**Background**

Small storage servers and desktop computers often have one free expansion slot and more drives than their housings can hold. Their owners want to keep the extra drives in outside enclosures, reached by standard mini-SAS HD cables. They need a low-profile expansion card with four mini-SAS HD ports, which serves 16 SATA drives. We expect to sell 20,000 a year.

**Goals**

- Give each of the 16 drives at least 300 MB/s while all of them are running.
- Run day and night in air of 0 to 45 °C, indoors and dry, with every chip below 100 °C. Many of the computers give no assured draught at the slot.
- Withstand 62 N when a cable is plugged in and 30 N when it is pulled, at every port.
- Weigh no more than 110 g, so that the slot isn't overloaded in transport.
- Meet the Class B limits for radio emission with cables fitted.
- Cost no more than €100 to make, chips included.

**Constraints**

- Host: one PCIe 3.0 slot with eight lanes, 25 W at most.
- Card: low-profile height of 68.9 mm, edge 1.57 mm thick. Parts may stand 14.47 mm in front of the board and 2.67 mm behind it. The bracket keeps to its own standard outline.
- Bracket: low-profile, 79.2 mm from its tip to the underside of its ear, 18.42 mm wide and 0.86 mm thick, held by the host's single screw.
- Length: the card may reach 125 mm back from the bracket's outer face.
- Ports: SFF-8644, four lanes each, at 11 mm pitch, with openings 10.75 ± 0.15 mm square.
- The host is switched off before the card is fitted or removed.

The designer's answer:

**Sixteen drives through eight lanes**

I start with the data, because it decides how many chips I have to cool. A PCIe 3.0 lane carries about 985 MB/s. A four-port SATA controller on one lane leaves 985 / 4 = 246 MB/s a drive, which misses 300 before any overhead. On two lanes it has 492 MB/s a drive, with room for packet overhead. So a PCIe switch takes the host's eight lanes and gives two to each of four controllers, one controller to a port. That uses 16 of the switch's 24 lanes.

A single 16-lane SAS controller would need less board, but it carries SAS functions that SATA drives don't use, and I expect it to cost more. With a €100 aim I take the switch and four plain controllers.

The switch gives off 4 W and each controller 1.2 W, so 8.8 W has to leave five chips. With the converters and a fan I allow 11 W in all, or 0.92 A at 12 V. The converters aren't in the model yet.

**Cooling in 14 mm of height**

The ports take the front of the board, and their cage ends 30.75 mm behind its edge. The cooler gets the rest.

I first try to do without a fan. At the length limit a sink could be about 90 x 55 mm, with 12 fins 10.3 mm high at 5 mm pitch. That is 2 x 12 x 90 x 10.3 + 90 x 55, or about 270 cm². At 5 W/m²K for still air in a narrow slot, 8.8 W needs a rise of 8.8 / (5 x 0.027) = 65 K. In 45 °C air the sink is already at 110 °C, so I need a fan.

A framed fan 10 mm thick doesn't fit either. The sink's underside is 2.15 mm over the board and its base is 2 mm thick, so a fan on top of the fins would leave them 14.47 - 4.15 - 10 = 0.3 mm high. Sunk among the fins, its frame would block the air's way out sideways. I therefore leave out the frame and let the fins surround the impeller. A 39 mm pocket is milled down to the base, and a 36.6 mm impeller turns in it with 1.2 mm of clearance all round. Air enters from above and leaves through the fins.

The sink is 69.5 x 50 mm, with 13 fins 8.3 mm high. Eleven cross cuts, 2 mm wide, let air out in both directions. About 100 cm² is left. If the fan gives 40 W/m²K, the rise is 8.8 / (40 x 0.010) = 22 K.

Copper would spread heat better, but the sink's volume is about 9.7 cm³: 26 g in aluminium, 87 g in copper. Copper would take the card to about 150 g, against a limit of 110 g. The sink is 6063-T6, extruded and sawn, then milled, drilled and cross-cut, tumbled and clear anodised. One extrusion die and simple cuts suit the cost aim. The gaps are 1.73 mm at the root, so the die's tongues are 4.8 times as long as they are wide.

The switch is 1.4 mm high and the controllers 0.9 mm. Soft pads take up the difference: 1 mm on the switch and 1.5 mm on the controllers, each squeezed by about 0.25 mm. At 3 W/mK the switch's pad costs 4 x 0.00075 / (3 x 0.000225) = 4.4 K, and a controller's 5 K.

Four nylon push pins hold the sink through springs, on a 42 mm square outside the fins. Each spring is compressed from 10.7 to 6.98 mm and gives about 9 N. That puts 36 N on 625 mm² of pad, or 58 kPa. Screws would hold as well, but pins snap in from the front and need nothing behind the board except their 2.4 mm barbs.

**Four ports with 0.25 mm between them**

At 11 mm pitch with 10.75 mm openings, only 0.25 mm is left between ports. Four separate cages would need two walls in that space, 0.125 mm each. I make one cage with three shared dividers, all in 0.25 mm stainless 304. It has a shell for the roof and sides, a floor, the dividers and a rear cover. Lugs on the dividers pass through slots in the other sheets. Some are folded over and the flush ones are laser-welded. At 20,000 cages and 60,000 dividers a year, progressive dies are right, and they form the lances, bridges and legs in the same strokes.

The cage stands on 18 press-fit legs, 1.22 mm wide in 1.1 mm holes. If all four cables are pulled at once, each divider takes about 30 N on two legs. At the eye, the weakest section, that is 15 / (0.25 x 0.84) = 71 MPa. The hooks pull about 12.2 mm above the board, and the rear legs are 27.1 mm behind the front ones, so each port also lifts the rear with 30 x 12.2 / 27.1 = 13.5 N. An M2 screw from behind into each receptacle helps to hold that down.

The receptacles are bought, with press-fit contacts. They go in after reflow, so the plastic never sees the oven.

**Closing the bracket's window**

The cage passes through the bracket, and any long gap there would radiate. Strips of 0.05 mm spring steel are welded round the mouth. Their fingers stand 0.70 mm out, and the window leaves 0.45 mm, so each is pressed in by 0.25 mm. The longest break in the row of contacts is about 2 mm, round a corner.

The bracket is DC01 steel, stamped in a progressive die and nickel plated. Its two tabs lie behind the board and carry tapped M3 collars. The lower screw is at 9.4 mm, below the board's 12.75 mm shoulder, so the board has a foot there.

**Fan and board**

The impeller and fan base are moulded in PBT-GF30 V0. The nine blades don't overlap along the axis, so a plain two-part mould opens straight. The 12 V motor is bought and bonded into the base, which three M1.6 screws hold to the sink. A hook on the base keeps the two wires below the blades.

The board is FR4 with eight layers. It ends 110.7 mm from its front edge, just behind the fan's header.

**Order of assembly**

The chips are reflowed onto the board and the header is soldered. The cage is built with its receptacles, pressed in and screwed from behind. The motor, base and impeller go on the sink, then the pads. The cooler is laid on the chips, the pins are snapped in and the fan is plugged in. The bracket slides over the mouth last, up the fingers' 16° ramps, and takes its two screws. Then the chips are programmed and every lane is tested.

**Check against the brief**

- Data rate: 492 MB/s a drive before packet overhead, against 300. Met on paper; the real rate is to be tested. Ordinary SATA signals are specified for 1 m of cable, so the loss on the way to the enclosures must be worked out.
- Chips below 100 °C at 45 °C: to be tested. The sum is 45 + 22 + 5 = 72 °C at the pads, and it rests on an assumed fan. It leaves out the air's own warming, 4 K at the motor's free 4 CFM and more through the fins.
- 62 N plugging: to be tested. The screw, rear cover, legs and contact tails share it in proportions I can't settle by hand.
- 30 N pull: 71 MPa of shear in the legs, against about 0.58 x 205 = 119 MPa at yield; their grip in the board is to be tested.
- Mass: sink 26, board 20, receptacles 12, cage 11, bracket 9 and the rest 15 make 93 g of 110. The board's copper and the converters come on top and must be added before this is settled.
- Class B emission: to be tested.
- Cost: not costed; every part must be priced against the €100 before release. The plain controllers, extruded sink and progressive dies serve it.
- Slot power: 11 W of 25 W, met.
- Height and edge: 68.9 and 1.57 mm, met.
- Room in front: 14.0 mm of 14.47 at the blade tips, 14.25 with the pads unsqueezed, met. Behind: 2.43 mm of 2.67 at the bracket screws' ends, but a screw 0.24 mm over length in a board 0.13 mm thin, both within standard, reaches 2.80. The screws have to be inspected to 4.1 mm at most.
- Bracket: 79.2 x 18.42 x 0.86 mm, standard outline, and one host screw, met.
- Length: 110.7 + 1.9 = 112.6 mm, met.
- Ports: 11 mm pitch, openings 10.75 x 10.76 mm, met. The receptacle's nose and the key in the floor still have to be checked against SFF-8644.

The fan is the price of this layout. If it stops, the small sink can't cool the chips in still air, and its two wires carry no speed signal to warn the host. The chips would head for a rise of 8.8 / (5 x 0.010) = 176 K, so a thermal cut-out on the board switches them off by itself, though all 16 drives then drop out. It is a bought temperature switch chip, 1.25 mm from the PCIe switch. At 85 ± 2 °C it shuts down the converters that feed the chips, and it keeps them off until the host is switched off. Normal running, at 72 °C plus the air's warming, has under 83 - 72 = 11 K in hand. The flow through the fins must be worked out, and a stronger fan chosen if the cut-out could trip. If a quarter of the PCIe switch's 4 W goes into the board, at an assumed 8 K/W, the switch is 8 K hotter than the cut-out and reaches 85 + 2 + 8 = 95 °C. The heat test has to confirm this with the fan stopped. A card in the next slot can also leave only 20.32 - 14.0 - 1.57 - 2.67 = 2.1 mm above the blades, so the heat test must include that neighbour. The drop-out without warning stays open: the fan needs a speed wire and a three-pin header, or the buyer must be asked. The motor's maker must also state its life in continuous running.

design.py (build123d, millimetres) builds the pieces and their assembly, and ends with product, the parts list, where each made piece names the folder of its shop programs. Its other words: bodies: what moves as one, the first standing still; joins: how the copies of a body hold; joints: a tree, each at 0 in the pose drawn; flexible: thin and springy; cables: drawn only; order: each copy with the way it comes from, and how far; show: about six seconds of the product at work; stands: false if it is held, hung or bolted down; mounted: what a wall, door or bench holds; set: formed after fitting; part_of: the larger machine; yearly: how many are made in a year; spec: the ratings, loads, sizes and flows of such a product; tools: tool points with their payload.

FILE: design.py
"""Low-profile PCIe x8 host adapter with four mini-SAS HD ports."""
from math import cos, radians, sin, tan

from build123d import *

# On the card, x runs back from the board's front edge, y up from the fingers' tips, z out of its back face.

# Board: PCIe CEM low profile, x8 edge
BOARD_L, BOARD_H, BOARD_T, BOARD_R = 110.7, 68.9, 1.57, 1.8
SHOULDER_Y, FOOT_Y, FOOT_L, GUARD_X = 12.75, 4.5, 14.8, (33.2, 41.3)
EDGE_X, KEY_X, KEY_W, KEY_H, EDGE_CHAMFER = (45, 96.3), 57.15, 1.9, 8.4, 0.5
BEVEL_ANGLE, BEVEL_DEPTH = 20, 1.3
SCREW_X, SCREW_YS, M3_CLEAR, M2_CLEAR = 7.5, (9.4, 63.3), 3.2, 2.2
HEADER_AT, HEADER_PITCH, HEADER_HOLE = (106.7, 21), 2, 0.8
HEADER_L, HEADER_W, HEADER_H, HEADER_WALL, HEADER_FLOOR = 4.8, 6, 7.4, 0.55, 2
PLUG_H, PLUG_FLANGE = 7.4, 0.8  # the fan's plug

# Chips and their pads
SWITCH_AT, SWITCH_W, SWITCH_H = (89.5, 40), 21, 1.4
CONTROLLERS_AT = [(46.2, 28.4), (66.7, 35.3), (46.2, 50.6), (66.7, 57.5)]
CONTROLLER_W, CONTROLLER_H = 10, 0.9
CUTOUT_AT, CUTOUT_W, CUTOUT_H = (89.5, 53), 2.5, 0.8  # close to the switch, to feel its heat through the board
SWITCH_PAD_W, SWITCH_PAD_T, CONTROLLER_PAD_T = 15, 1, 1.5  # their stiffness centres near the middle of the push pins, so the sink lies level
PAD_SQUEEZE = 0.25  # by the springs

# Bracket: PCIe low profile, 79.2 x 18.42 x 0.86
BRACKET_L, BRACKET_W, BRACKET_T, BRACKET_R = 79.2, 18.42, 0.86, 0.45
BRACKET_X, BRACKET_Z, TIP_Y = -1.9, 7.3, -11.4
TONGUE_W, TONGUE_R, TONGUE_Y, TAPER_Y, KINK_Y, KINK_ANGLE = 10.2, 1.9, -3.7, 0.4, -6.5, 5
EAR_L, EAR_Z, EAR_SLOT_W, EAR_SLOT_X, EAR_SLOT_Z = 11.43, 2.4, 4.42, -8.25, 16.5
DIMPLE_AT, DIMPLE_D, DIMPLE_H = (-10.4, 5.4), 1.6, 0.7
RIB_YS, RIB_L, RELIEF_W, RELIEF_DEPTH = (6.1, 62.7), 3.7, 1.3, 0.45
TAB_YS, TAB_W, TAB_END, COLLAR_H = (9.2, 63.2), 7.9, 12, 1.0
VENT_AF, VENTS_AT = 3.8, [(64.55, -3.75), (61.65, 0), (64.55, 3.75)]

# Cage: SFF-8644 1 x 4. Its y counts from its middle, its z from the board's face.
PORTS, PORT_PITCH, PORT_H, CAGE_Y, CAGE_T = 4, 11, 10.76, 36.25, 0.25
MOUTH_X, REAR_X, CAGE_H, SKIRT_Z = -7, 30.75, 12.3, 0.4
LEG_XS, LEG_W, LEG_L, LEG_HOLE, LEG_SHOULDER, EYE_W, EYE_L = (3.5, 16.8), 1.22, 2, 1.1, 2.2, 0.38, 1.2
LATCH_X, LATCH_L, LATCH_W, LATCH_Y = -5.35, 1.5, 1.25, 4.15
NOTCH_W, NOTCH_DEPTH = 2.6, 0.4
LUG_XS, LUG_W, LUG_L, SLOT_W, SLOT_PLAY = (-5.2, 15.85, 28), 2.2, 1.1, 0.38, 0.15
FLOOR_LUG_X, COVER_LUG_ZS = 7.5, (2.5, 10.3)
LANCE_X, LANCE_Z, LANCE_W, LANCE_L, LANCE_RISE = 21, 8.4, 2, 1.6, 20
DIVIDER_LANCE_XS = (21, 25)
BRIDGE_X, BRIDGE_L, BRIDGE_W, BRIDGE_H = -4.2, 3.6, 1.25, 0.65  # the key that stops a plug put in upside down
WING_L, WING_ZS, WING_PINCH, COVER_LEG_YS = 2.2, (1.2, 9.4), 0.02, (1.65, -2.85)
STRIP_T, BAND_L, STRIP_WINDOW, SIDE_WINDOW_PITCH = 0.05, 3, (0.8, 1.2), 5.8
FINGER_PITCH, FINGER_W, FINGER_RUN, FINGER_TAIL, FINGER_ANGLE, FINGER_ROOT_R, FINGER_CREST_R = 2.45, 2.15, 2.4, 4, 16, 0.5, 1.5
WINDOW_GAP = 0.45  # the bracket presses the fingers in by 0.25
RECEPTACLE_X, CARD_SLOT_W, CARD_SLOT_H, CARD_SLOT_DEPTH, CARD_SLOT_ZS = 10.6, 7.85, 1.2, 6.5, (4.55, 8.55)
NOSE_L, NOSE_W, NOSE_H, LEAD_IN, RECEPTACLE_PLAY = 6.5, 9, 8, 0.3, 0.025  # SFF-8644: the plug's shell slides over the nose
CAGE_SCREW_X, TAIL_XS, TAIL_STAGGER, CONTACT_PITCH = 13.1, (16.9, 20.7, 24.5, 28.3), (0.7, -0.7, 0), 0.75
TAIL_D, TAIL_HOLE, TAIL_L = 0.46, 0.37, 1.37

# Heat sink and push pins
SINK_AT, SINK_L, SINK_W, BASE_T, FIN_H = (68.6, 41.2), 69.5, 50, 2, 8.3
FINS, FIN_PITCH = 13, 2.83
FIN_TIP, FIN_ROOT = 0.9, 1.1
CUTS, CUT_PITCH, CUT_W, POCKET_D = 11, 6, 2, 39
PIN_PITCH, PIN_D, PIN_HOLE, PIN_HEAD_D, PIN_HEAD_H, PIN_GRIP = 42, 2.9, 3.1, 5.6, 1.5, 12.7
BARB_D, BARB_L, BARB_TIP_D, BARB_FLATS, BARB_SLIT_W, BARB_SLIT_L = 3.8, 2.4, 1.5, 2.4, 1.1, 8
SPRING_D, SPRING_WIRE, SPRING_COILS, SPRING_FREE = 4.6, 0.55, 5, 10.7

# Fan. Its z counts from the sink's base.
IMPELLER_D, BLADES, BLADE_T, BLADE_CAMBER = 36.6, 9, 0.9, 0.09
HUB_D, HUB_Z, HUB_H, HUB_WALL, HUB_R = 17, 2.4, 6.4, 1.1, 0.4
BLADE_ROWS = [(8, -13, 8, -32, 3.3), (11.5, -13, 8.4, -31.5, 3.6), (15, -9.5, 8.9, -29, 4), (19.5, 1, 9.5, -22, 4.6)]  # radius; angle and z of the leading, then the trailing edge
RING_D, RING_W, FAN_BASE_T, ARM_W, ARM_L, ARM_ANGLES, FAN_SCREW_R = 25, 2, 1.2, 4.6, 18.4, (45, 180, 315), 16
GUIDE_L, GUIDE_W, GUIDE_WINDOW = 16, 7, (2, 4)
HOOK_W, HOOK_T, HOOK_LIP, WIRE_D, GLUE_GAP = 1.5, 0.7, 0.2, 0.8, 0.025
SEAT_D, SEAT_H, TUBE_D, TUBE_FLAT, DRIVER_D, DRIVER_T, M16_CLEAR = 7, 1.4, 4, 0.4, 14, 0.6, 1.8

TOP_Y = TIP_Y + BRACKET_L
CAGE_W = PORTS * PORT_PITCH + CAGE_T
ROOF_Z = CAGE_H - CAGE_T
FLOOR_Z = ROOF_Z - PORT_H
MOUTH_Z, MOUTH_H = FLOOR_Z + PORT_H / 2, PORT_H + 2 * CAGE_T
PORT_YS = [(i - (PORTS - 1) / 2) * PORT_PITCH for i in range(PORTS)]
WALL_YS = [(i - PORTS / 2) * PORT_PITCH for i in range(PORTS + 1)]
DIVIDER_YS = WALL_YS[1:-1]
COVER_X = REAR_X - CAGE_T / 2
TAILS_AT = [(x + TAIL_STAGGER[i % 3], (4 - i) * CONTACT_PITCH) for x in TAIL_XS for i in range(9)]  # SFF-8644 A1 to D9: seen into a port with the board below, pin 9 is at the right
LEGS_AT = [(x, y) for x in LEG_XS for y in WALL_YS] + [(COVER_X, y + dy) for y in PORT_YS for dy in COVER_LEG_YS]
SINK_Z = BOARD_T + SWITCH_H + SWITCH_PAD_T - PAD_SQUEEZE
PINS_AT = [(i * PIN_PITCH / 2, j * PIN_PITCH / 2) for i in (-1, 1) for j in (-1, 1)]
FAN_SCREWS_AT = [(FAN_SCREW_R * cos(radians(a)), FAN_SCREW_R * sin(radians(a))) for a in ARM_ANGLES]
CUT_XS = [(i - (CUTS - 1) / 2) * CUT_PITCH for i in range(CUTS)]
SPRING_L = PIN_GRIP - SINK_Z - BASE_T
CUP_D = HUB_D - 2 * HUB_WALL
HOOK_X = (RING_D + GUIDE_WINDOW[0]) / 2
LOW = (Align.CENTER, Align.CENTER, Align.MIN)
HIGH = (Align.CENTER, Align.CENTER, Align.MAX)


def span(u0, u1, v0, v1, radius=0):
    """A rectangle between its limits."""
    with BuildSketch() as sketch:
        with Locations(((u0 + u1) / 2, (v0 + v1) / 2)):
            Rectangle(abs(u1 - u0), abs(v1 - v0))
        if radius:
            fillet(sketch.vertices(), radius)
    return sketch.sketch


def bent(middle, thickness, radii):
    """The section of a sheet along its middle line, with an inside radius at each corner."""
    with BuildSketch() as sketch:
        with BuildLine():
            FilletPolyline(*middle, radius=[r + thickness / 2 for r in radii])
        trace(line_width=thickness)
    return sketch.sketch


def emboss(top_d, height, thickness):
    """A round dent with walls at 45 degrees, on a sheet whose face is z = 0: the bulge, and the hollow behind it."""
    bulge = Cone(top_d / 2 + height, top_d / 2, height, align=LOW, mode=Mode.PRIVATE)
    return bulge, bulge.moved(Location((0, 0, -thickness)))


def legs(places):
    """Eye-of-needle press-fit legs under their shoulders; the board's face is at 0."""
    half, point = LEG_W / 2, -BOARD_T + 0.1
    with BuildSketch() as sketch:
        with Locations([(u, 0) for u in places]):
            Rectangle(LEG_SHOULDER, FLOOR_Z, align=(Align.CENTER, Align.MIN))
            Polygon((-half, 0), (-half, point), (-half / 2.5, -LEG_L), (half / 2.5, -LEG_L), (half, point), (half, 0), align=None)
            with Locations((0, -BOARD_T / 2)):
                SlotOverall(EYE_L, EYE_W, rotation=90, mode=Mode.SUBTRACT)
    return sketch.sketch


def wall_outline(rear, top):
    """A side wall or divider: it stands on the floor in front, and on its legs."""
    with BuildSketch() as sketch:
        add(span(MOUTH_X, rear, FLOOR_Z, top))
        add(span(RECEPTACLE_X, rear, SKIRT_Z, top))
        add(legs(LEG_XS))
    return sketch.sketch


def lance(side):
    """The opening in a wall at y = 0, and the tongue that leans out of it to that side to hold a receptacle up."""
    t, root, rise = CAGE_T, LANCE_Z - LANCE_L / 2, radians(LANCE_RISE)
    with BuildPart() as tongue:
        with BuildSketch(Plane.YZ):
            add(bent([(0, root - t), (0, root), (side * LANCE_L * sin(rise), root + LANCE_L * cos(rise))], t, [t]))
        extrude(amount=LANCE_W / 2 - 0.01, both=True)
    return Pos(0, 0, LANCE_Z) * Box(LANCE_W, t, LANCE_L, mode=Mode.PRIVATE), tongue.part


def lug(folded):
    """It rises from z = 0 through a slot in the next sheet."""
    t = CAGE_T
    with BuildPart() as tab:
        with BuildSketch(Plane.YZ):
            add(bent([(0, 0), (0, 1.5 * t), (-LUG_L, 1.5 * t)], t, [t / 2]) if folded else span(-t / 2, t / 2, 0, t + LUG_L))
        extrude(amount=LUG_W / 2, both=True)
    return tab.part


def mouth_cuts(middles, latches=False):
    """At the middle of a port's wall: the notch in the rim and, in the roof, two windows for the plug's hooks."""
    with BuildSketch() as sketch:
        with Locations([(MOUTH_X + NOTCH_DEPTH / 2, y) for y in middles]):
            Trapezoid(NOTCH_W + 2 * NOTCH_DEPTH, NOTCH_DEPTH, 45, rotation=-90)
        if latches:
            with Locations([(LATCH_X, y + side * LATCH_Y) for y in middles for side in (-1, 1)]):
                RectangleRounded(LATCH_L, LATCH_W, CAGE_T)
    return sketch.sketch


def board_outline():
    with BuildSketch() as sketch:
        add(span(0, BOARD_L, SHOULDER_Y, BOARD_H))
        for x0, x1, y in ((0, FOOT_L, FOOT_Y), (*GUARD_X, FOOT_Y), (*EDGE_X, 0)):
            add(span(x0, x1, y, SHOULDER_Y))
        fillet([v for v in sketch.vertices() if v.Y > 0 and abs(v.X - EDGE_X[1]) > 0.1], BOARD_R)
        fillet([v for v in sketch.vertices() if v.Y > 0 and abs(v.X - EDGE_X[1]) < 0.1], EDGE_CHAMFER)
        with Locations((KEY_X, 0)):
            SlotOverall(2 * KEY_H, KEY_W, rotation=90, mode=Mode.SUBTRACT)
        chamfer(sketch.vertices().group_by(Axis.Y)[0], EDGE_CHAMFER)
    return sketch.sketch


def make_board():
    holes = {M3_CLEAR: [(SCREW_X, y) for y in SCREW_YS],
             PIN_HOLE: [(SINK_AT[0] + x, SINK_AT[1] + y) for x, y in PINS_AT],
             M2_CLEAR: [(CAGE_SCREW_X, CAGE_Y + y) for y in PORT_YS],
             LEG_HOLE: [(x, CAGE_Y + y) for x, y in LEGS_AT],
             TAIL_HOLE: [(x, CAGE_Y + port + y) for port in PORT_YS for x, y in TAILS_AT],
             HEADER_HOLE: [(HEADER_AT[0], HEADER_AT[1] + side * HEADER_PITCH / 2) for side in (-1, 1)]}
    drop = BEVEL_DEPTH * tan(radians(BEVEL_ANGLE))
    with BuildPart() as board:
        with BuildSketch():
            add(board_outline())
            for d, places in holes.items():
                with Locations(places):
                    Circle(d / 2, mode=Mode.SUBTRACT)
        extrude(amount=BOARD_T)
        with BuildSketch(Plane.YZ):
            Polygon((0, 0), (BEVEL_DEPTH, 0), (0, drop), align=None)
            Polygon((0, BOARD_T), (0, BOARD_T - drop), (BEVEL_DEPTH, BOARD_T), align=None)
        extrude(amount=BOARD_L, mode=Mode.SUBTRACT)
    return board.part


def make_bracket():
    t, r = BRACKET_T, BRACKET_R
    x, back, front = BRACKET_X + t / 2, BRACKET_Z - BRACKET_W / 2, BRACKET_Z + BRACKET_W / 2
    ear_tip, ear_end = BRACKET_X - EAR_L, EAR_Z + BRACKET_W
    tongue = [BRACKET_Z + side * TONGUE_W / 2 for side in (-1, 1)]
    tabs = [(y - TAB_W / 2, y + TAB_W / 2) for y in TAB_YS]
    with BuildPart() as bracket:
        # Strip with its kinked tongue and its ear, trimmed to its outline
        with BuildSketch(Plane.XY.offset(back)):
            tip = (x - (KINK_Y - TIP_Y) * tan(radians(KINK_ANGLE)), TIP_Y)
            add(bent([tip, (x, KINK_Y), (x, TOP_Y + t / 2), (ear_tip, TOP_Y + t / 2)], t, [2 * t, r]))
        extrude(amount=ear_end - back)
        with BuildSketch(Plane.YZ) as face:
            Polygon((TIP_Y - 1, tongue[0]), (TONGUE_Y, tongue[0]), (TAPER_Y, back), (tabs[0][0], back), (tabs[0][0], r), (tabs[0][1], r), (tabs[0][1], -t),
                    (tabs[1][0], -t), (tabs[1][0], r), (tabs[1][1], r), (tabs[1][1], EAR_Z), (BOARD_H, EAR_Z), (BOARD_H, front), (RIB_YS[1], front), (RIB_YS[1], front - t - r),
                    (RIB_YS[0], front - t - r), (RIB_YS[0], front), (TAPER_Y, front), (TONGUE_Y, tongue[1]), (TIP_Y - 1, tongue[1]), align=None)
            for y in (tabs[0][0] - RELIEF_W, tabs[0][1], tabs[1][0] - RELIEF_W):
                add(span(y, y + RELIEF_W, back - 1, r + RELIEF_DEPTH, RELIEF_W / 2.5), mode=Mode.SUBTRACT)
            for y in (RIB_YS[0] - RELIEF_W, RIB_YS[1]):
                add(span(y, y + RELIEF_W, front - t - r - RELIEF_DEPTH, front + 1, RELIEF_W / 2.5), mode=Mode.SUBTRACT)
            fillet([v for v in face.vertices() if TONGUE_Y - 0.1 < v.X < RIB_YS[0] - 1 and abs(v.Y - BRACKET_Z) > BRACKET_W / 2 - 0.1], 1)
            with Locations((CAGE_Y, BOARD_T + MOUTH_Z)):
                RectangleRounded(CAGE_W + 2 * WINDOW_GAP, MOUTH_H + 2 * WINDOW_GAP, r, mode=Mode.SUBTRACT)
            with Locations([(y, BRACKET_Z + z) for y, z in VENTS_AT]):
                RegularPolygon(VENT_AF / 2, 6, major_radius=False, rotation=30, mode=Mode.SUBTRACT)
        extrude(amount=ear_tip, mode=Mode.INTERSECT)
        fillet(bracket.faces().sort_by(Axis.Y)[0].edges().sort_by(SortBy.LENGTH)[:2], TONGUE_R)
        # Ear with the open slot for the host's screw, and its locating dimple
        with BuildSketch(Plane.XZ.offset(-TOP_Y)):
            add(span(ear_tip, BRACKET_X - t - r / 2, front - 3, ear_end, 1))
        extrude(amount=-t)
        with BuildSketch(Plane.XZ.offset(-TOP_Y)):
            with Locations((EAR_SLOT_X, ear_end)):
                SlotCenterToCenter(2 * (ear_end - EAR_SLOT_Z), EAR_SLOT_W, rotation=90)
        extrude(amount=-t, mode=Mode.SUBTRACT)
        corners = bracket.edges().filter_by(Axis.Y).group_by(Axis.Y)[-1]
        fillet(corners.group_by(Axis.X)[0].sort_by(Axis.Z)[0], 1)
        fillet([e for e in bracket.edges().filter_by(Axis.Y).group_by(Axis.Z)[-1] if abs(e.center().X - EAR_SLOT_X) < EAR_SLOT_W / 2 + 0.01], 0.6)
        bulge, hollow = emboss(DIMPLE_D, DIMPLE_H, t)
        with Locations(Plane.XZ.offset(-TOP_Y) * Pos(DIMPLE_AT)):
            add(bulge)
            add(hollow, mode=Mode.SUBTRACT)
        # Stiffening rib, and two tabs behind the board with tapped collars
        with BuildSketch(Plane.XZ.offset(-RIB_YS[0])):
            add(bent([(x, front - t - r - 0.1), (x, front - t / 2), (BRACKET_X + RIB_L, front - t / 2)], t, [r]))
        extrude(amount=RIB_YS[0] - RIB_YS[1])
        with BuildSketch(*[Plane.XZ.offset(-y) for y, _ in tabs]):
            add(bent([(x, r + 0.1), (x, -t / 2), (TAB_END, -t / 2)], t, [r]))
        extrude(amount=-TAB_W)
        fillet(bracket.edges().filter_by(Axis.Z).group_by(Axis.X)[-1], 1.2)
        fillet([e for e in bracket.edges().filter_by(Axis.Z) if abs(e.center().X - BRACKET_X - RIB_L) < 0.01], 0.8)
        with Locations([(SCREW_X, y, 0) for y in SCREW_YS]):
            Cylinder((3 + t) / 2, t + COLLAR_H, align=HIGH)
            Hole(3 / 2, t + COLLAR_H)
    return bracket.part


def make_cage_shell():
    t, y = CAGE_T, WALL_YS[-1]
    with BuildPart() as shell:
        with BuildSketch(Plane.YZ.offset(MOUTH_X)):
            add(bent([(-y, -LEG_L - 1), (-y, CAGE_H - t / 2), (y, CAGE_H - t / 2), (y, -LEG_L - 1)], t, [t, t]))
        extrude(amount=REAR_X - MOUTH_X)
        with BuildSketch(Plane.XZ):
            add(wall_outline(REAR_X, CAGE_H))
            add(span(REAR_X - 2 * t, REAR_X, 0, WING_ZS[1] + t), mode=Mode.SUBTRACT)
            add(mouth_cuts([MOUTH_Z]), mode=Mode.SUBTRACT)
        extrude(amount=CAGE_W, both=True, mode=Mode.INTERSECT)
        with BuildSketch(Plane.XY.offset(CAGE_H)):
            add(mouth_cuts(PORT_YS, latches=True))
            with Locations([(x, y) for x in LUG_XS for y in DIVIDER_YS]):
                Rectangle(LUG_W + SLOT_PLAY, SLOT_W)
        extrude(amount=-t, mode=Mode.SUBTRACT)
        # A lance in each side holds the outer receptacle
        for side in (-1, 1):
            opening, tongue = lance(-side)
            with Locations((LANCE_X, side * y)):
                add(opening, mode=Mode.SUBTRACT)
                add(tongue)
    return shell.part


def make_divider(folded=True):
    """Folded lugs tie it to roof, floor and rear cover; the flush ones are laser-welded in their slots."""
    t = CAGE_T
    front, middle, rear = LUG_XS
    with BuildPart() as divider:
        with BuildSketch(Plane.XZ):
            add(wall_outline(REAR_X - t, ROOF_Z))
            add(span(front - LUG_W / 2, front + LUG_W / 2, FLOOR_Z - t, CAGE_H))
            add(span(rear - LUG_W / 2, rear + LUG_W / 2, ROOF_Z, CAGE_H))
        extrude(amount=t / 2, both=True)
        with Locations(Pos(middle, 0, ROOF_Z), Pos(FLOOR_LUG_X, 0, FLOOR_Z) * Rot(0, 180, 0), *[Pos(REAR_X - t, 0, z) * Rot(0, 90, 0) for z in COVER_LUG_ZS]):
            add(lug(folded))
        for x, side in zip(DIVIDER_LANCE_XS, (-1, 1)):
            opening, tongue = lance(side)
            with Locations((x, 0)):
                add(opening, mode=Mode.SUBTRACT)
                add(tongue)
    return divider.part


def make_cage_floor():
    """Its rear edge is the receptacles' front stop."""
    t, z, end = CAGE_T, FLOOR_Z - CAGE_T / 2, BRIDGE_L / 2
    with BuildPart() as floor:
        with BuildSketch(Plane.XY.offset(FLOOR_Z - t)):
            add(span(MOUTH_X, RECEPTACLE_X - RECEPTACLE_PLAY, -CAGE_W / 2, CAGE_W / 2))
            add(mouth_cuts(PORT_YS), mode=Mode.SUBTRACT)
            with Locations([(x, y) for x in (LUG_XS[0], FLOOR_LUG_X) for y in DIVIDER_YS] + [(LEG_XS[0], y) for y in WALL_YS]):
                Rectangle(LUG_W + SLOT_PLAY, SLOT_W, mode=Mode.SUBTRACT)
            with Locations([(BRIDGE_X, y) for y in PORT_YS]):
                Rectangle(BRIDGE_W, BRIDGE_L, mode=Mode.SUBTRACT)
        extrude(amount=t)
        with BuildSketch(Plane.YZ.offset(BRIDGE_X)):
            with Locations([(y, z) for y in PORT_YS]):
                add(bent([(-end - t, 0), (-end, 0), (BRIDGE_H - end, BRIDGE_H), (end - BRIDGE_H, BRIDGE_H), (end, 0), (end + t, 0)], t, [t / 2] * 4))
        extrude(amount=BRIDGE_W / 2 - 0.01, both=True)
    return floor.part

def make_rear_cover():
    """Its wings lap the shell's sides; the dividers' lugs hold it to the cage, and its legs in the board."""
    t, y = CAGE_T, CAGE_W / 2 + CAGE_T / 2 - WING_PINCH
    with BuildPart() as cover:
        with BuildSketch(Plane.XY.offset(WING_ZS[0])):
            add(bent([(REAR_X - WING_L, -y), (COVER_X, -y), (COVER_X, y), (REAR_X - WING_L, y)], t, [t, t]))
        extrude(amount=WING_ZS[1] - WING_ZS[0])
        chamfer(cover.edges().filter_by(Axis.Y).group_by(Axis.X)[0], WING_L / 2)
        with BuildSketch(Plane.YZ.offset(REAR_X - t)):
            add(span(-CAGE_W / 2 + 2 * t, CAGE_W / 2 - 2 * t, SKIRT_Z, ROOF_Z))
            add(legs([y + dy for y in PORT_YS for dy in COVER_LEG_YS]))
        extrude(amount=t)
        with Locations([(COVER_X, y, z) for y in DIVIDER_YS for z in COVER_LUG_ZS]):
            Box(t, SLOT_W, LUG_W + SLOT_PLAY, mode=Mode.SUBTRACT)
    return cover.part


def finger_strip(middles, width):
    """A band, welded on 1 behind the mouth and free beyond, with four arched fingers at each port; it lies on z = 0."""
    t, root = STRIP_T, MOUTH_X + BAND_L + 0.2
    crest = (root + FINGER_RUN, t / 2 + FINGER_RUN * tan(radians(FINGER_ANGLE)))
    with BuildPart() as strip:
        with BuildSketch(Plane.XZ):
            add(bent([(MOUTH_X, t / 2), (root, t / 2), crest, (crest[0] + FINGER_TAIL, t / 2)], t, [FINGER_ROOT_R, FINGER_CREST_R]))
        extrude(amount=width / 2, both=True)
        with BuildSketch():
            add(span(MOUTH_X, MOUTH_X + BAND_L, -width / 2, width / 2))
            with Locations([(root, y) for y in middles]):
                with GridLocations(0, FINGER_PITCH, 1, 4):
                    Rectangle(4 * FINGER_TAIL, FINGER_W)
        extrude(amount=2, both=True, mode=Mode.INTERSECT)
    return strip.part


def make_top_fingers():
    with BuildPart() as strip:
        add(finger_strip(PORT_YS, CAGE_W - 4 * CAGE_T))
        with BuildSketch():
            add(mouth_cuts(PORT_YS, latches=True))
            with Locations([(LATCH_X, y) for y in PORT_YS]):
                Rectangle(*STRIP_WINDOW)
        extrude(amount=STRIP_T, mode=Mode.SUBTRACT)
    return strip.part


def make_bottom_fingers():
    with BuildPart() as strip:
        add(finger_strip(PORT_YS, CAGE_W - 4 * CAGE_T))
        with BuildSketch():
            add(mouth_cuts(PORT_YS))
            with Locations([(LUG_XS[0], y) for y in DIVIDER_YS]):
                Rectangle(*STRIP_WINDOW)
        extrude(amount=STRIP_T, mode=Mode.SUBTRACT)
    return strip.part


def make_side_fingers():
    with BuildPart() as strip:
        add(finger_strip([0], PORT_H - 2 * CAGE_T))
        with BuildSketch():
            add(mouth_cuts([0]))
            with Locations([(LATCH_X, side * SIDE_WINDOW_PITCH / 2) for side in (-1, 1)]):
                Rectangle(*STRIP_WINDOW)
        extrude(amount=STRIP_T, mode=Mode.SUBTRACT)
    return strip.part


def make_receptacle():
    """SFF-8644 receptacle: a nose with two slots for the plug's paddle cards, 36 contacts, grooves for the lances, pointed press-fit tails."""
    half, rear, tip = (PORT_PITCH - CAGE_T) / 2 - RECEPTACLE_PLAY, REAR_X - CAGE_T - RECEPTACLE_PLAY, RECEPTACLE_X - NOSE_L
    with BuildPart() as receptacle:
        with BuildSketch(Plane.YZ.offset(RECEPTACLE_X)) as body:
            add(span(-half, half, 0, ROOF_Z))
            chamfer(body.vertices().group_by(Axis.Y)[-1], LEAD_IN)
            with Locations([(side * half, LANCE_Z + LANCE_L / 2) for side in (-1, 1)]):
                Rectangle(1.4, LANCE_L + 0.2, align=(Align.CENTER, Align.MAX), mode=Mode.SUBTRACT)
        extrude(amount=rear - RECEPTACLE_X)
        with Locations((tip + NOSE_L / 2, 0, sum(CARD_SLOT_ZS) / 2)):
            Box(NOSE_L, NOSE_W, NOSE_H)
        with Locations([(tip + CARD_SLOT_DEPTH / 2, 0, z) for z in CARD_SLOT_ZS]):
            Box(CARD_SLOT_DEPTH, CARD_SLOT_W, CARD_SLOT_H, mode=Mode.SUBTRACT)
        chamfer(receptacle.faces().sort_by(Axis.X)[0].edges(), LEAD_IN * 2 / 3)
        with Locations([(tip + CARD_SLOT_DEPTH / 2, 0, z + side * CARD_SLOT_H / 2) for z in CARD_SLOT_ZS for side in (-1, 1)]):
            with GridLocations(0, CONTACT_PITCH, 1, 9):
                Box(CARD_SLOT_DEPTH - 2, 0.4, 0.5)
        with Locations(TAILS_AT):
            Cylinder(TAIL_D / 2, TAIL_L, align=HIGH)
        chamfer(receptacle.edges().group_by(Axis.Z)[0], TAIL_D / 3)
        with Locations((CAGE_SCREW_X, 0)):
            Cylinder(2 / 2, 3.2, align=LOW, mode=Mode.SUBTRACT)
    return receptacle.part


def sink_section():
    with BuildSketch() as section:
        add(span(-SINK_W / 2, SINK_W / 2, 0, BASE_T))
        with Locations((0, BASE_T)):
            with GridLocations(FIN_PITCH, 0, FINS, 1):
                Polygon((-FIN_ROOT / 2, 0), (FIN_ROOT / 2, 0), (FIN_TIP / 2, FIN_H), (-FIN_TIP / 2, FIN_H), align=None)
    return section.sketch


def make_heat_sink():
    with BuildPart() as sink:
        with BuildSketch(Plane.YZ):
            add(sink_section())
        extrude(amount=SINK_L / 2, both=True)
        with BuildSketch(Plane.XY.offset(BASE_T)):
            with Locations([(x, 0) for x in CUT_XS]):
                Rectangle(CUT_W, SINK_W)
            Circle(POCKET_D / 2)
        extrude(amount=FIN_H, mode=Mode.SUBTRACT)
        with Locations(PINS_AT):
            Hole(PIN_HOLE / 2)
        with Locations(FAN_SCREWS_AT):
            Hole(1.6 / 2)
    return sink.part


def make_slab(width, height):
    """A chip's package, or its thermal pad."""
    with BuildPart() as slab:
        with BuildSketch():
            RectangleRounded(width, width, 0.5)
        extrude(amount=height)
    return slab.part


def make_switch_pad():
    return make_slab(SWITCH_PAD_W, SWITCH_PAD_T)


def make_controller_pad():
    return make_slab(CONTROLLER_W, CONTROLLER_PAD_T)


def make_push_pin():
    """Its two prongs close to pass the board, and open behind it."""
    with BuildPart() as pin:
        Cone(BARB_TIP_D / 2, BARB_D / 2, BARB_L, align=HIGH)
        Box(BARB_D, BARB_FLATS, BARB_L, align=HIGH, mode=Mode.INTERSECT)
        Cylinder(PIN_D / 2, PIN_GRIP, align=LOW)
        with Locations((0, 0, PIN_GRIP)):
            Cylinder(PIN_HEAD_D / 2, PIN_HEAD_H, align=LOW)
        fillet(pin.edges().sort_by(Axis.Z)[-1], 0.25)
        with Locations((0, 0, -BARB_L)):
            Box(BARB_SLIT_W, BARB_D, BARB_SLIT_L, align=LOW, mode=Mode.SUBTRACT)
    return pin.part


def make_spring():
    with BuildPart() as spring:
        Cylinder(SPRING_D / 2, SPRING_L, align=LOW)
        Hole(SPRING_D / 2 - SPRING_WIRE)
    return spring.part


def blade_chords():
    """For each row of a blade: its upright plane, and the trailing, middle and leading point of its camber line there."""
    for r, lead_angle, lead_z, trail_angle, trail_z in BLADE_ROWS:
        trail, lead = (Vector(r, 0).rotate(Axis.Z, a) for a in (trail_angle, lead_angle))
        run, rise = (lead - trail).length, lead_z - trail_z
        middle = (run / 2 - BLADE_CAMBER * rise, trail_z + rise / 2 + BLADE_CAMBER * run)
        yield Plane(trail, lead - trail, (lead - trail).cross(Vector(0, 0, 1))), ((0, trail_z), middle, (run, lead_z))


def make_impeller():
    with BuildPart() as blade:
        for plane, camber in blade_chords():
            with BuildSketch(plane):
                SlotArc(Edge.make_three_point_arc(*camber), BLADE_T)
        loft()
        Cylinder(IMPELLER_D / 2, 2 * (HUB_Z + HUB_H), align=LOW, mode=Mode.INTERSECT)
    with BuildPart() as impeller:
        with Locations((0, 0, HUB_Z)):
            Cylinder(HUB_D / 2, HUB_H, align=LOW)
        fillet(impeller.edges().sort_by(Axis.Z)[-1], HUB_R)
        with PolarLocations(0, BLADES):
            add(blade.part)
        with Locations((0, 0, HUB_Z)):
            Cylinder(CUP_D / 2, HUB_H - HUB_WALL, align=LOW, mode=Mode.SUBTRACT)
    return impeller.part


def tube_section(gap):
    """The foot of the motor's tube; its flat points the wires at the hook"""
    with BuildSketch() as section:
        Circle(TUBE_D / 2 - gap)
        split(bisect_by=Plane.YZ.offset(TUBE_D / 2 - TUBE_FLAT - gap), keep=Keep.BOTTOM)
    return section.sketch


def make_fan_base():
    with BuildPart() as base:
        with BuildSketch():
            Circle(RING_D / 2)
            Circle(RING_D / 2 - RING_W, mode=Mode.SUBTRACT)
            Circle(SEAT_D / 2 + RING_W)
            with Locations([Rot(0, 0, a) for a in ARM_ANGLES]):
                add(span(0, ARM_L, -ARM_W / 2, ARM_W / 2, 0.5))
            add(span(RING_D / 2 - RING_W, GUIDE_L, -GUIDE_W / 2, GUIDE_W / 2, 0.5))
            with Locations((HOOK_X, 0)):
                Rectangle(*GUIDE_WINDOW, mode=Mode.SUBTRACT)
        extrude(amount=FAN_BASE_T)
        # A hook over the window keeps the wires down under the blades: they pull against its post, and a lip shuts its mouth
        edge, under = GUIDE_WINDOW[1] / 2, FAN_BASE_T + WIRE_D
        with BuildSketch(Plane.YZ.offset(HOOK_X)):
            add(span(-edge - HOOK_T, -edge, FAN_BASE_T, under))
            add(span(-edge - HOOK_T, edge - WIRE_D, under, under + HOOK_T))
            add(span(edge - WIRE_D - HOOK_T, edge - WIRE_D, under - HOOK_LIP, under))
        extrude(amount=HOOK_W / 2, both=True)
        Cylinder(SEAT_D / 2, SEAT_H, align=LOW)
        with BuildSketch():
            add(tube_section(0))
        extrude(amount=SEAT_H, mode=Mode.SUBTRACT)
        with Locations(FAN_SCREWS_AT):
            Hole(M16_CLEAR / 2)
    return base.part


def make_motor_stator():
    """Bearing tube, driver board and winding"""
    with BuildPart() as stator:
        with BuildSketch():
            add(tube_section(GLUE_GAP))
        extrude(amount=SEAT_H)
        with Locations((0, 0, SEAT_H)):
            Cylinder(DRIVER_D / 2, DRIVER_T, align=LOW)
            Cylinder(CUP_D / 2 - 1.8, HUB_H - 2 * HUB_WALL + DRIVER_T, align=LOW)
        with Locations((0, 0, DRIVER_T)):
            Cylinder(1.02, HUB_Z + HUB_H, align=LOW, mode=Mode.SUBTRACT)
    return stator.part


def make_motor_rotor():
    """Magnet cup and shaft"""
    height = HUB_H - HUB_WALL
    with BuildPart() as rotor:
        with Locations((0, 0, HUB_Z)):
            Cylinder(CUP_D / 2 - GLUE_GAP, height, align=LOW)
            Cylinder(CUP_D / 2 - 1.5, height - 0.5, align=LOW, mode=Mode.SUBTRACT)
        with Locations((0, 0, DRIVER_T)):
            Cylinder(1, HUB_Z + height - DRIVER_T, align=LOW)
    return rotor.part


def make_fan_header():
    wall, post_x = HEADER_WALL, -HEADER_L / 2 - HEADER_WALL
    with BuildPart() as header:
        Box(HEADER_L, HEADER_W, HEADER_H, align=LOW)
        with Locations((-wall, 0, HEADER_FLOOR)):
            Box(HEADER_L, HEADER_W - 2 * wall, HEADER_H, align=LOW, mode=Mode.SUBTRACT)
        with Locations([(post_x + wall / 2, side * (HEADER_W / 2 - 1.2)) for side in (-1, 1)]):
            Box(wall, 1.8, HEADER_H, align=LOW)
        with Locations([(0, side * HEADER_PITCH / 2, -BOARD_T - 1) for side in (-1, 1)]):
            Box(0.5, 0.5, BOARD_T + HEADER_H, align=LOW)
    return header.part


def make_fan_plug():
    """The header grips it by friction; its flange stands above the rim for the fingers"""
    with BuildPart() as plug:
        with Locations((-HEADER_WALL / 2, 0, HEADER_FLOOR)):
            Box(HEADER_L - HEADER_WALL, HEADER_W - 2 * HEADER_WALL + 0.04, PLUG_H, align=LOW)
        with Locations((0, 0, HEADER_FLOOR + PLUG_H)):
            Box(HEADER_L, HEADER_W, PLUG_FLANGE, align=HIGH)
        with Locations([(0, side * HEADER_PITCH / 2) for side in (-1, 1)]):
            Box(0.48, 0.48, HEADER_H, align=LOW, mode=Mode.SUBTRACT)
    return plug.part


def make_screw(d, length, head_d, head_h):
    """ISO 7045 pan head with a cross recess."""
    with BuildPart() as screw:
        Cylinder(head_d / 2, head_h, align=LOW)
        fillet(screw.edges().sort_by(Axis.Z)[-1], head_h * 0.55)
        Cylinder(d / 2, length, align=HIGH)
        with Locations((0, 0, head_h)):
            for turn in (0, 90):
                Box(d, d / 5, head_h / 2, rotation=(0, 0, turn), align=HIGH, mode=Mode.SUBTRACT)
    return screw.part


CARD = Pos(0, 0, -TIP_Y) * Rot(90, 0, 0)
CAGE = CARD * Pos(0, CAGE_Y, BOARD_T)
SINK = CARD * Pos(*SINK_AT, SINK_Z)
FAN = SINK * Pos(0, 0, BASE_T)
HEADER = CARD * Pos(*HEADER_AT, BOARD_T)

if __name__ == "__main__":
    divider, side_fingers, receptacle, pin, spring = make_divider(), make_side_fingers(), make_receptacle(), make_push_pin(), make_spring()
    controller, controller_pad = make_slab(CONTROLLER_W, CONTROLLER_H), make_controller_pad()
    m3, m2, m16 = make_screw(3, 4, 5.6, 2.4), make_screw(2, 4, 4, 1.6), make_screw(1.6, 3, 3.2, 1.3)
    assembly = Compound(children=[
        CARD * make_board(),  # Board-1
        CARD * make_bracket(),  # Bracket-1
        *[CARD * Pos(SCREW_X, y, BOARD_T) * m3 for y in SCREW_YS],  # Bracket screw
        CAGE * make_cage_shell(),  # Cage shell-1
        CAGE * make_cage_floor(),  # Cage floor-1
        CAGE * make_rear_cover(),  # Rear cover-1
        *[CAGE * Pos(0, y) * divider for y in DIVIDER_YS],  # Divider
        CAGE * Pos(0, 0, CAGE_H) * make_top_fingers(),  # Top fingers-1
        CAGE * Pos(0, 0, FLOOR_Z - CAGE_T) * Rot(180, 0, 0) * make_bottom_fingers(),  # Bottom fingers-1
        *[CAGE * Pos(0, side * CAGE_W / 2, MOUTH_Z) * Rot(-90 * side, 0, 0) * side_fingers for side in (-1, 1)],  # Side fingers
        *[CAGE * Pos(0, y) * receptacle for y in PORT_YS],  # Receptacle
        *[CAGE * Pos(CAGE_SCREW_X, y, -BOARD_T) * Rot(180, 0, 0) * m2 for y in PORT_YS],  # Cage screw
        CARD * Pos(*SWITCH_AT, BOARD_T) * make_slab(SWITCH_W, SWITCH_H),  # PCIe switch chip-1
        *[CARD * Pos(*at, BOARD_T) * controller for at in CONTROLLERS_AT],  # SATA controller chip
        CARD * Pos(*CUTOUT_AT, BOARD_T) * make_slab(CUTOUT_W, CUTOUT_H),  # Temperature switch chip-1
        CARD * Pos(*SWITCH_AT, SINK_Z - SWITCH_PAD_T) * make_switch_pad(),  # Large thermal pad-1
        *[CARD * Pos(*at, SINK_Z - CONTROLLER_PAD_T) * controller_pad for at in CONTROLLERS_AT],  # Small thermal pad
        SINK * make_heat_sink(),  # Heat sink-1
        *[SINK * Pos(*at, -SINK_Z) * pin for at in PINS_AT],  # Push pin
        *[FAN * Pos(at) * spring for at in PINS_AT],  # Spring
        FAN * make_fan_base(),  # Fan base-1
        *[FAN * Pos(*at, FAN_BASE_T) * m16 for at in FAN_SCREWS_AT],  # Fan screw
        FAN * make_motor_stator(),  # Fan motor stator-1
        FAN * make_motor_rotor(),  # Fan motor rotor-1
        FAN * make_impeller(),  # Impeller-1
        HEADER * make_fan_header(),  # Fan header-1
        HEADER * make_fan_plug(),  # Fan plug-1
    ])


def copies(name, count):
    return [f"{name}-{i + 1}" for i in range(count)]


def spot(frame, x, y, z):
    return list((frame * Pos(x, y, z)).position)


def fan_lead(side, finish):
    """One wire from under the motor's driver board: through the hook and straight on out of the blades' reach, then along a cross cut and between the last fins to the plug"""
    first, last, turn, z = -FIN_PITCH / 2, -(FINS - 2) / 2 * FIN_PITCH, CUT_XS[-2], 1.0 + side * 0.45
    plug_x, plug_y = HEADER_AT[0] - SINK_AT[0], HEADER_AT[1] - SINK_AT[1] + side * HEADER_PITCH / 2
    plug_z = BOARD_T + HEADER_FLOOR + PLUG_H - SINK_Z - BASE_T
    low, high = SEAT_H - WIRE_D / 2, FAN_BASE_T + WIRE_D / 2
    way = [*[(x, side * 0.45 - 0.8, h, [1, 0, 0]) for x, h in ((DRIVER_D / 2 - 0.5, low), (HUB_D / 2, low), (RING_D / 2 - RING_W, high), (GUIDE_L, high))],
           *[(x, first, z, [1, 0, 0]) for x in (POCKET_D / 2, turn - 1.2)], *[(turn, y, z, [0, 0, -1]) for y in (first - 1.2, last + 1.2)],
           (turn + 1.2, last, z, [1, 0, 0]), (SINK_L / 2, last, z + 5, [1, 0, 0]), (plug_x, plug_y + 2, plug_z + 2.4 - side * 0.5, [0, 0, -1]), (plug_x, plug_y, plug_z, [0, 1, 0])]
    return {"d": WIRE_D, "finish": finish, "through": [["card", spot(FAN, x, y, h), heading] for x, y, h, heading in way]}


FRONT, BACK, OUTSIDE, REAR = [0, -1, 0], [0, 1, 0], [-1, 0, 0], [1, 0, 0]
MOTOR = "fan motor 12 V 1 W 4 CFM 35 Pa, brushless with driver, 17 x 8"
STAINLESS = {"material": "stainless steel 304", "finish": "#cbc5b9 stainless steel"}
SPRING_STRIP = {"material": "stainless spring steel 301", "finish": "#b5b0a6 stainless steel", "flexible": True}
DIVIDERS, RECEPTACLES, CONTROLLERS = copies("Divider", 3), copies("Receptacle", 4), copies("SATA controller chip", 4)
PADS, CHIPS = ["Large thermal pad-1", *copies("Small thermal pad", 4)], ["PCIe switch chip-1", *CONTROLLERS, "Temperature switch chip-1"]

product = {
    "name": "Four-port mini-SAS HD host adapter, PCIe x8",
    "yearly": 20000,
    "pieces": {
        "Board": {"folder": "board", "material": "FR4", "finish": "#5a1a5e plastic"},
        "Bracket": {"folder": "bracket", "material": "steel DC01", "finish": "nickel"},
        "Cage shell": {"folder": "cage_shell", **STAINLESS},
        "Cage floor": {"folder": "cage_floor", **STAINLESS},
        "Rear cover": {"folder": "rear_cover", **STAINLESS},
        "Divider": {"folder": "divider", **STAINLESS, "set": True},
        "Top fingers": {"folder": "top_fingers", **SPRING_STRIP},
        "Bottom fingers": {"folder": "bottom_fingers", **SPRING_STRIP},
        "Side fingers": {"folder": "side_fingers", **SPRING_STRIP},
        "Heat sink": {"folder": "heat_sink", "material": "aluminium 6063-T6", "finish": "aluminium"},
        "Large thermal pad": {"folder": "large_pad", "material": "silicone", "finish": "grey rubber"},  # both pads: soft filled silicone, 3 W/mK, Shore 00 25
        "Small thermal pad": {"folder": "small_pad", "material": "silicone", "finish": "grey rubber"},
        "Spring": {"folder": "spring", "material": "stainless steel 304", "finish": "stainless steel"},  # hard-drawn wire, 9 N fitted
        "Impeller": {"folder": "impeller", "material": "PBT-GF30 V0", "finish": "black plastic"},
        "Fan base": {"folder": "fan_base", "material": "PBT-GF30 V0", "finish": "black plastic"},
        "Fan motor stator": {"bought": MOTOR, "finish": "black plastic", "grams": 3},
        "Fan motor rotor": {"bought": MOTOR, "finish": "steel", "grams": 2},
        "Fan header": {"bought": "wire-to-board header, 2 pins, 2.0 pitch", "material": "PA6 V0", "finish": "#e6e2d0 plastic", "grams": 0.2},
        "Fan plug": {"bought": "crimp plug, 2 ways, 2.0 pitch", "material": "PA6 V0", "finish": "#e6e2d0 plastic", "grams": 0.1},
        "Receptacle": {"bought": "mini-SAS HD receptacle SFF-8644, 36 press-fit contacts, 30 V 0.5 A", "material": "PPS-GF40", "finish": "black plastic", "grams": 3,
                       "threads": [{"male": False, "d": 2, "pitch": 0.4, "from": [CAGE_SCREW_X, 0, 0], "to": [CAGE_SCREW_X, 0, 3.2]}]},
        "PCIe switch chip": {"bought": "PCIe 3.0 switch chip, 24 lanes, BGA 21 x 21, 4 W", "finish": "black plastic", "grams": 1.5},
        "SATA controller chip": {"bought": "SATA controller chip, 4 ports, QFN 10 x 10, 1.2 W", "finish": "black plastic", "grams": 0.3},
        "Temperature switch chip": {"bought": "temperature switch chip, latching, trips at 85 C, 2.5 x 2.5 x 0.8", "finish": "black plastic", "grams": 0.02},  # shuts down the chips' converters
        "Push pin": {"bought": "heat sink push pin 3 x 12.7, nylon", "material": "PA6", "finish": "#ecece6 plastic", "grams": 0.15, "flexible": True},
        "Bracket screw": {"bought": "ISO7045 M3x4", "finish": "nickel"},  # all screws have a locking patch
        "Cage screw": {"bought": "ISO7045 M2x4", "finish": "nickel"},
        "Fan screw": {"bought": "ISO7045 M1.6x3", "finish": "nickel"},
    },
    "bodies": {"card": ["Board-1"], "rotor": ["Fan motor rotor-1", "Impeller-1"]},

    "joins": [
        *[[part, "Board-1", "solder"] for part in (*CHIPS, "Fan header-1")],
        *[[part, "Board-1", "press"] for part in ("Cage shell-1", "Rear cover-1", *DIVIDERS, *RECEPTACLES)],
        *[[divider, part, "stake"] for divider in DIVIDERS for part in ("Cage shell-1", "Cage floor-1", "Rear cover-1")],  # a lug is folded over
        *[[divider, part, "weld"] for divider in DIVIDERS for part in ("Cage shell-1", "Cage floor-1")],  # laser spots on the flush lugs
        *[[part, "Cage shell-1", "weld"] for part in ("Cage floor-1", "Top fingers-1", *copies("Side fingers", 2))],  # laser spots
        ["Bottom fingers-1", "Cage floor-1", "weld"],
        *[[pad, "Heat sink-1", "glue"] for pad in PADS],  # they stick by their own tack
        *[[pin, "Board-1", "snap"] for pin in copies("Push pin", 4)],
        ["Fan motor stator-1", "Fan base-1", "glue"],
        ["Impeller-1", "Fan motor rotor-1", "glue"],
        ["Fan plug-1", "Fan header-1", "press"],  # a friction fit that unplugs by hand
    ],
    "joints": [{"name": "fan", "type": "hinge", "on": "card", "moves": "rotor", "at": spot(FAN, 0, 0, 0), "axis": FRONT}],
    "cables": [fan_lead(1, "black rubber"), fan_lead(-1, "black rubber")],
    "order": [
        {"put": ["Board-1"]},
        {"put": [*CHIPS, "Fan header-1"], "from": FRONT, "travel": 20},
        {"group": "cage", "steps": [
            {"put": ["Cage shell-1"]},
            {"put": DIVIDERS, "from": BACK, "travel": 20},
            {"put": ["Cage floor-1"], "from": BACK, "travel": 20},
            {"put": ["Top fingers-1"], "from": FRONT, "travel": 10},
            {"put": ["Bottom fingers-1"], "from": BACK, "travel": 10},
            {"put": ["Side fingers-1"], "from": [0, 0, -1], "travel": 10},
            {"put": ["Side fingers-2"], "from": [0, 0, 1], "travel": 10},
            {"put": RECEPTACLES, "from": REAR, "travel": 30},
            {"put": ["Rear cover-1"], "from": REAR, "travel": 10}]},
        {"put": ["@cage"], "from": FRONT, "travel": 20},
        {"put": copies("Cage screw", 4), "from": BACK, "travel": 10},
        {"group": "motor", "steps": [
            {"put": ["Fan base-1"]},
            {"put": ["Fan motor stator-1", "Fan motor rotor-1"], "from": FRONT, "travel": 20}]},
        {"group": "cooler", "steps": [
            {"put": ["Heat sink-1"]},
            {"put": ["@motor"], "from": FRONT, "travel": 20},
            {"put": copies("Fan screw", 3), "from": FRONT, "travel": 20},
            {"put": ["Impeller-1"], "from": FRONT, "travel": 20},
            {"put": PADS, "from": BACK, "travel": 10}]},
        {"put": ["@cooler"], "from": FRONT, "travel": 20},
        {"put": copies("Spring", 4), "from": FRONT, "travel": 20},
        {"put": copies("Push pin", 4), "from": FRONT, "travel": 25},
        {"put": ["Fan plug-1"], "from": FRONT, "travel": 15},
        {"put": ["Bracket-1"], "from": OUTSIDE, "travel": 30},
        {"put": copies("Bracket screw", 2), "from": FRONT, "travel": 25},
    ],
    "show": [{"move": {"fan": 360}, "seconds": 2}, {"move": {"fan": 2160}, "seconds": 4, "steady": True}],
    "stands": False, "mounted": ["Bracket-1"], "part_of": "computer or storage server",  # the slot and its key carry the card too
    "spec": {
        "mates": [["Board-1", "PCIe card"], ["Bracket-1", "PCIe bracket"], ["Receptacle-1", "SFF-8644 receptacle"]],
        "swap": {"pull": [0, 0, 1], "grip": "Bracket-1", "tools": True},
        "air": {"in": FRONT, "watts": 10, "rise": 15},
        "loads": [{"on": "Receptacle-2", "newtons": 62, "way": REAR}, {"on": "Cage shell-1", "newtons": 30, "way": OUTSIDE}],  # a plug pushed in, a cable pulled
        "volts": 12, "watts": 11, "grams": 90,
    },
}
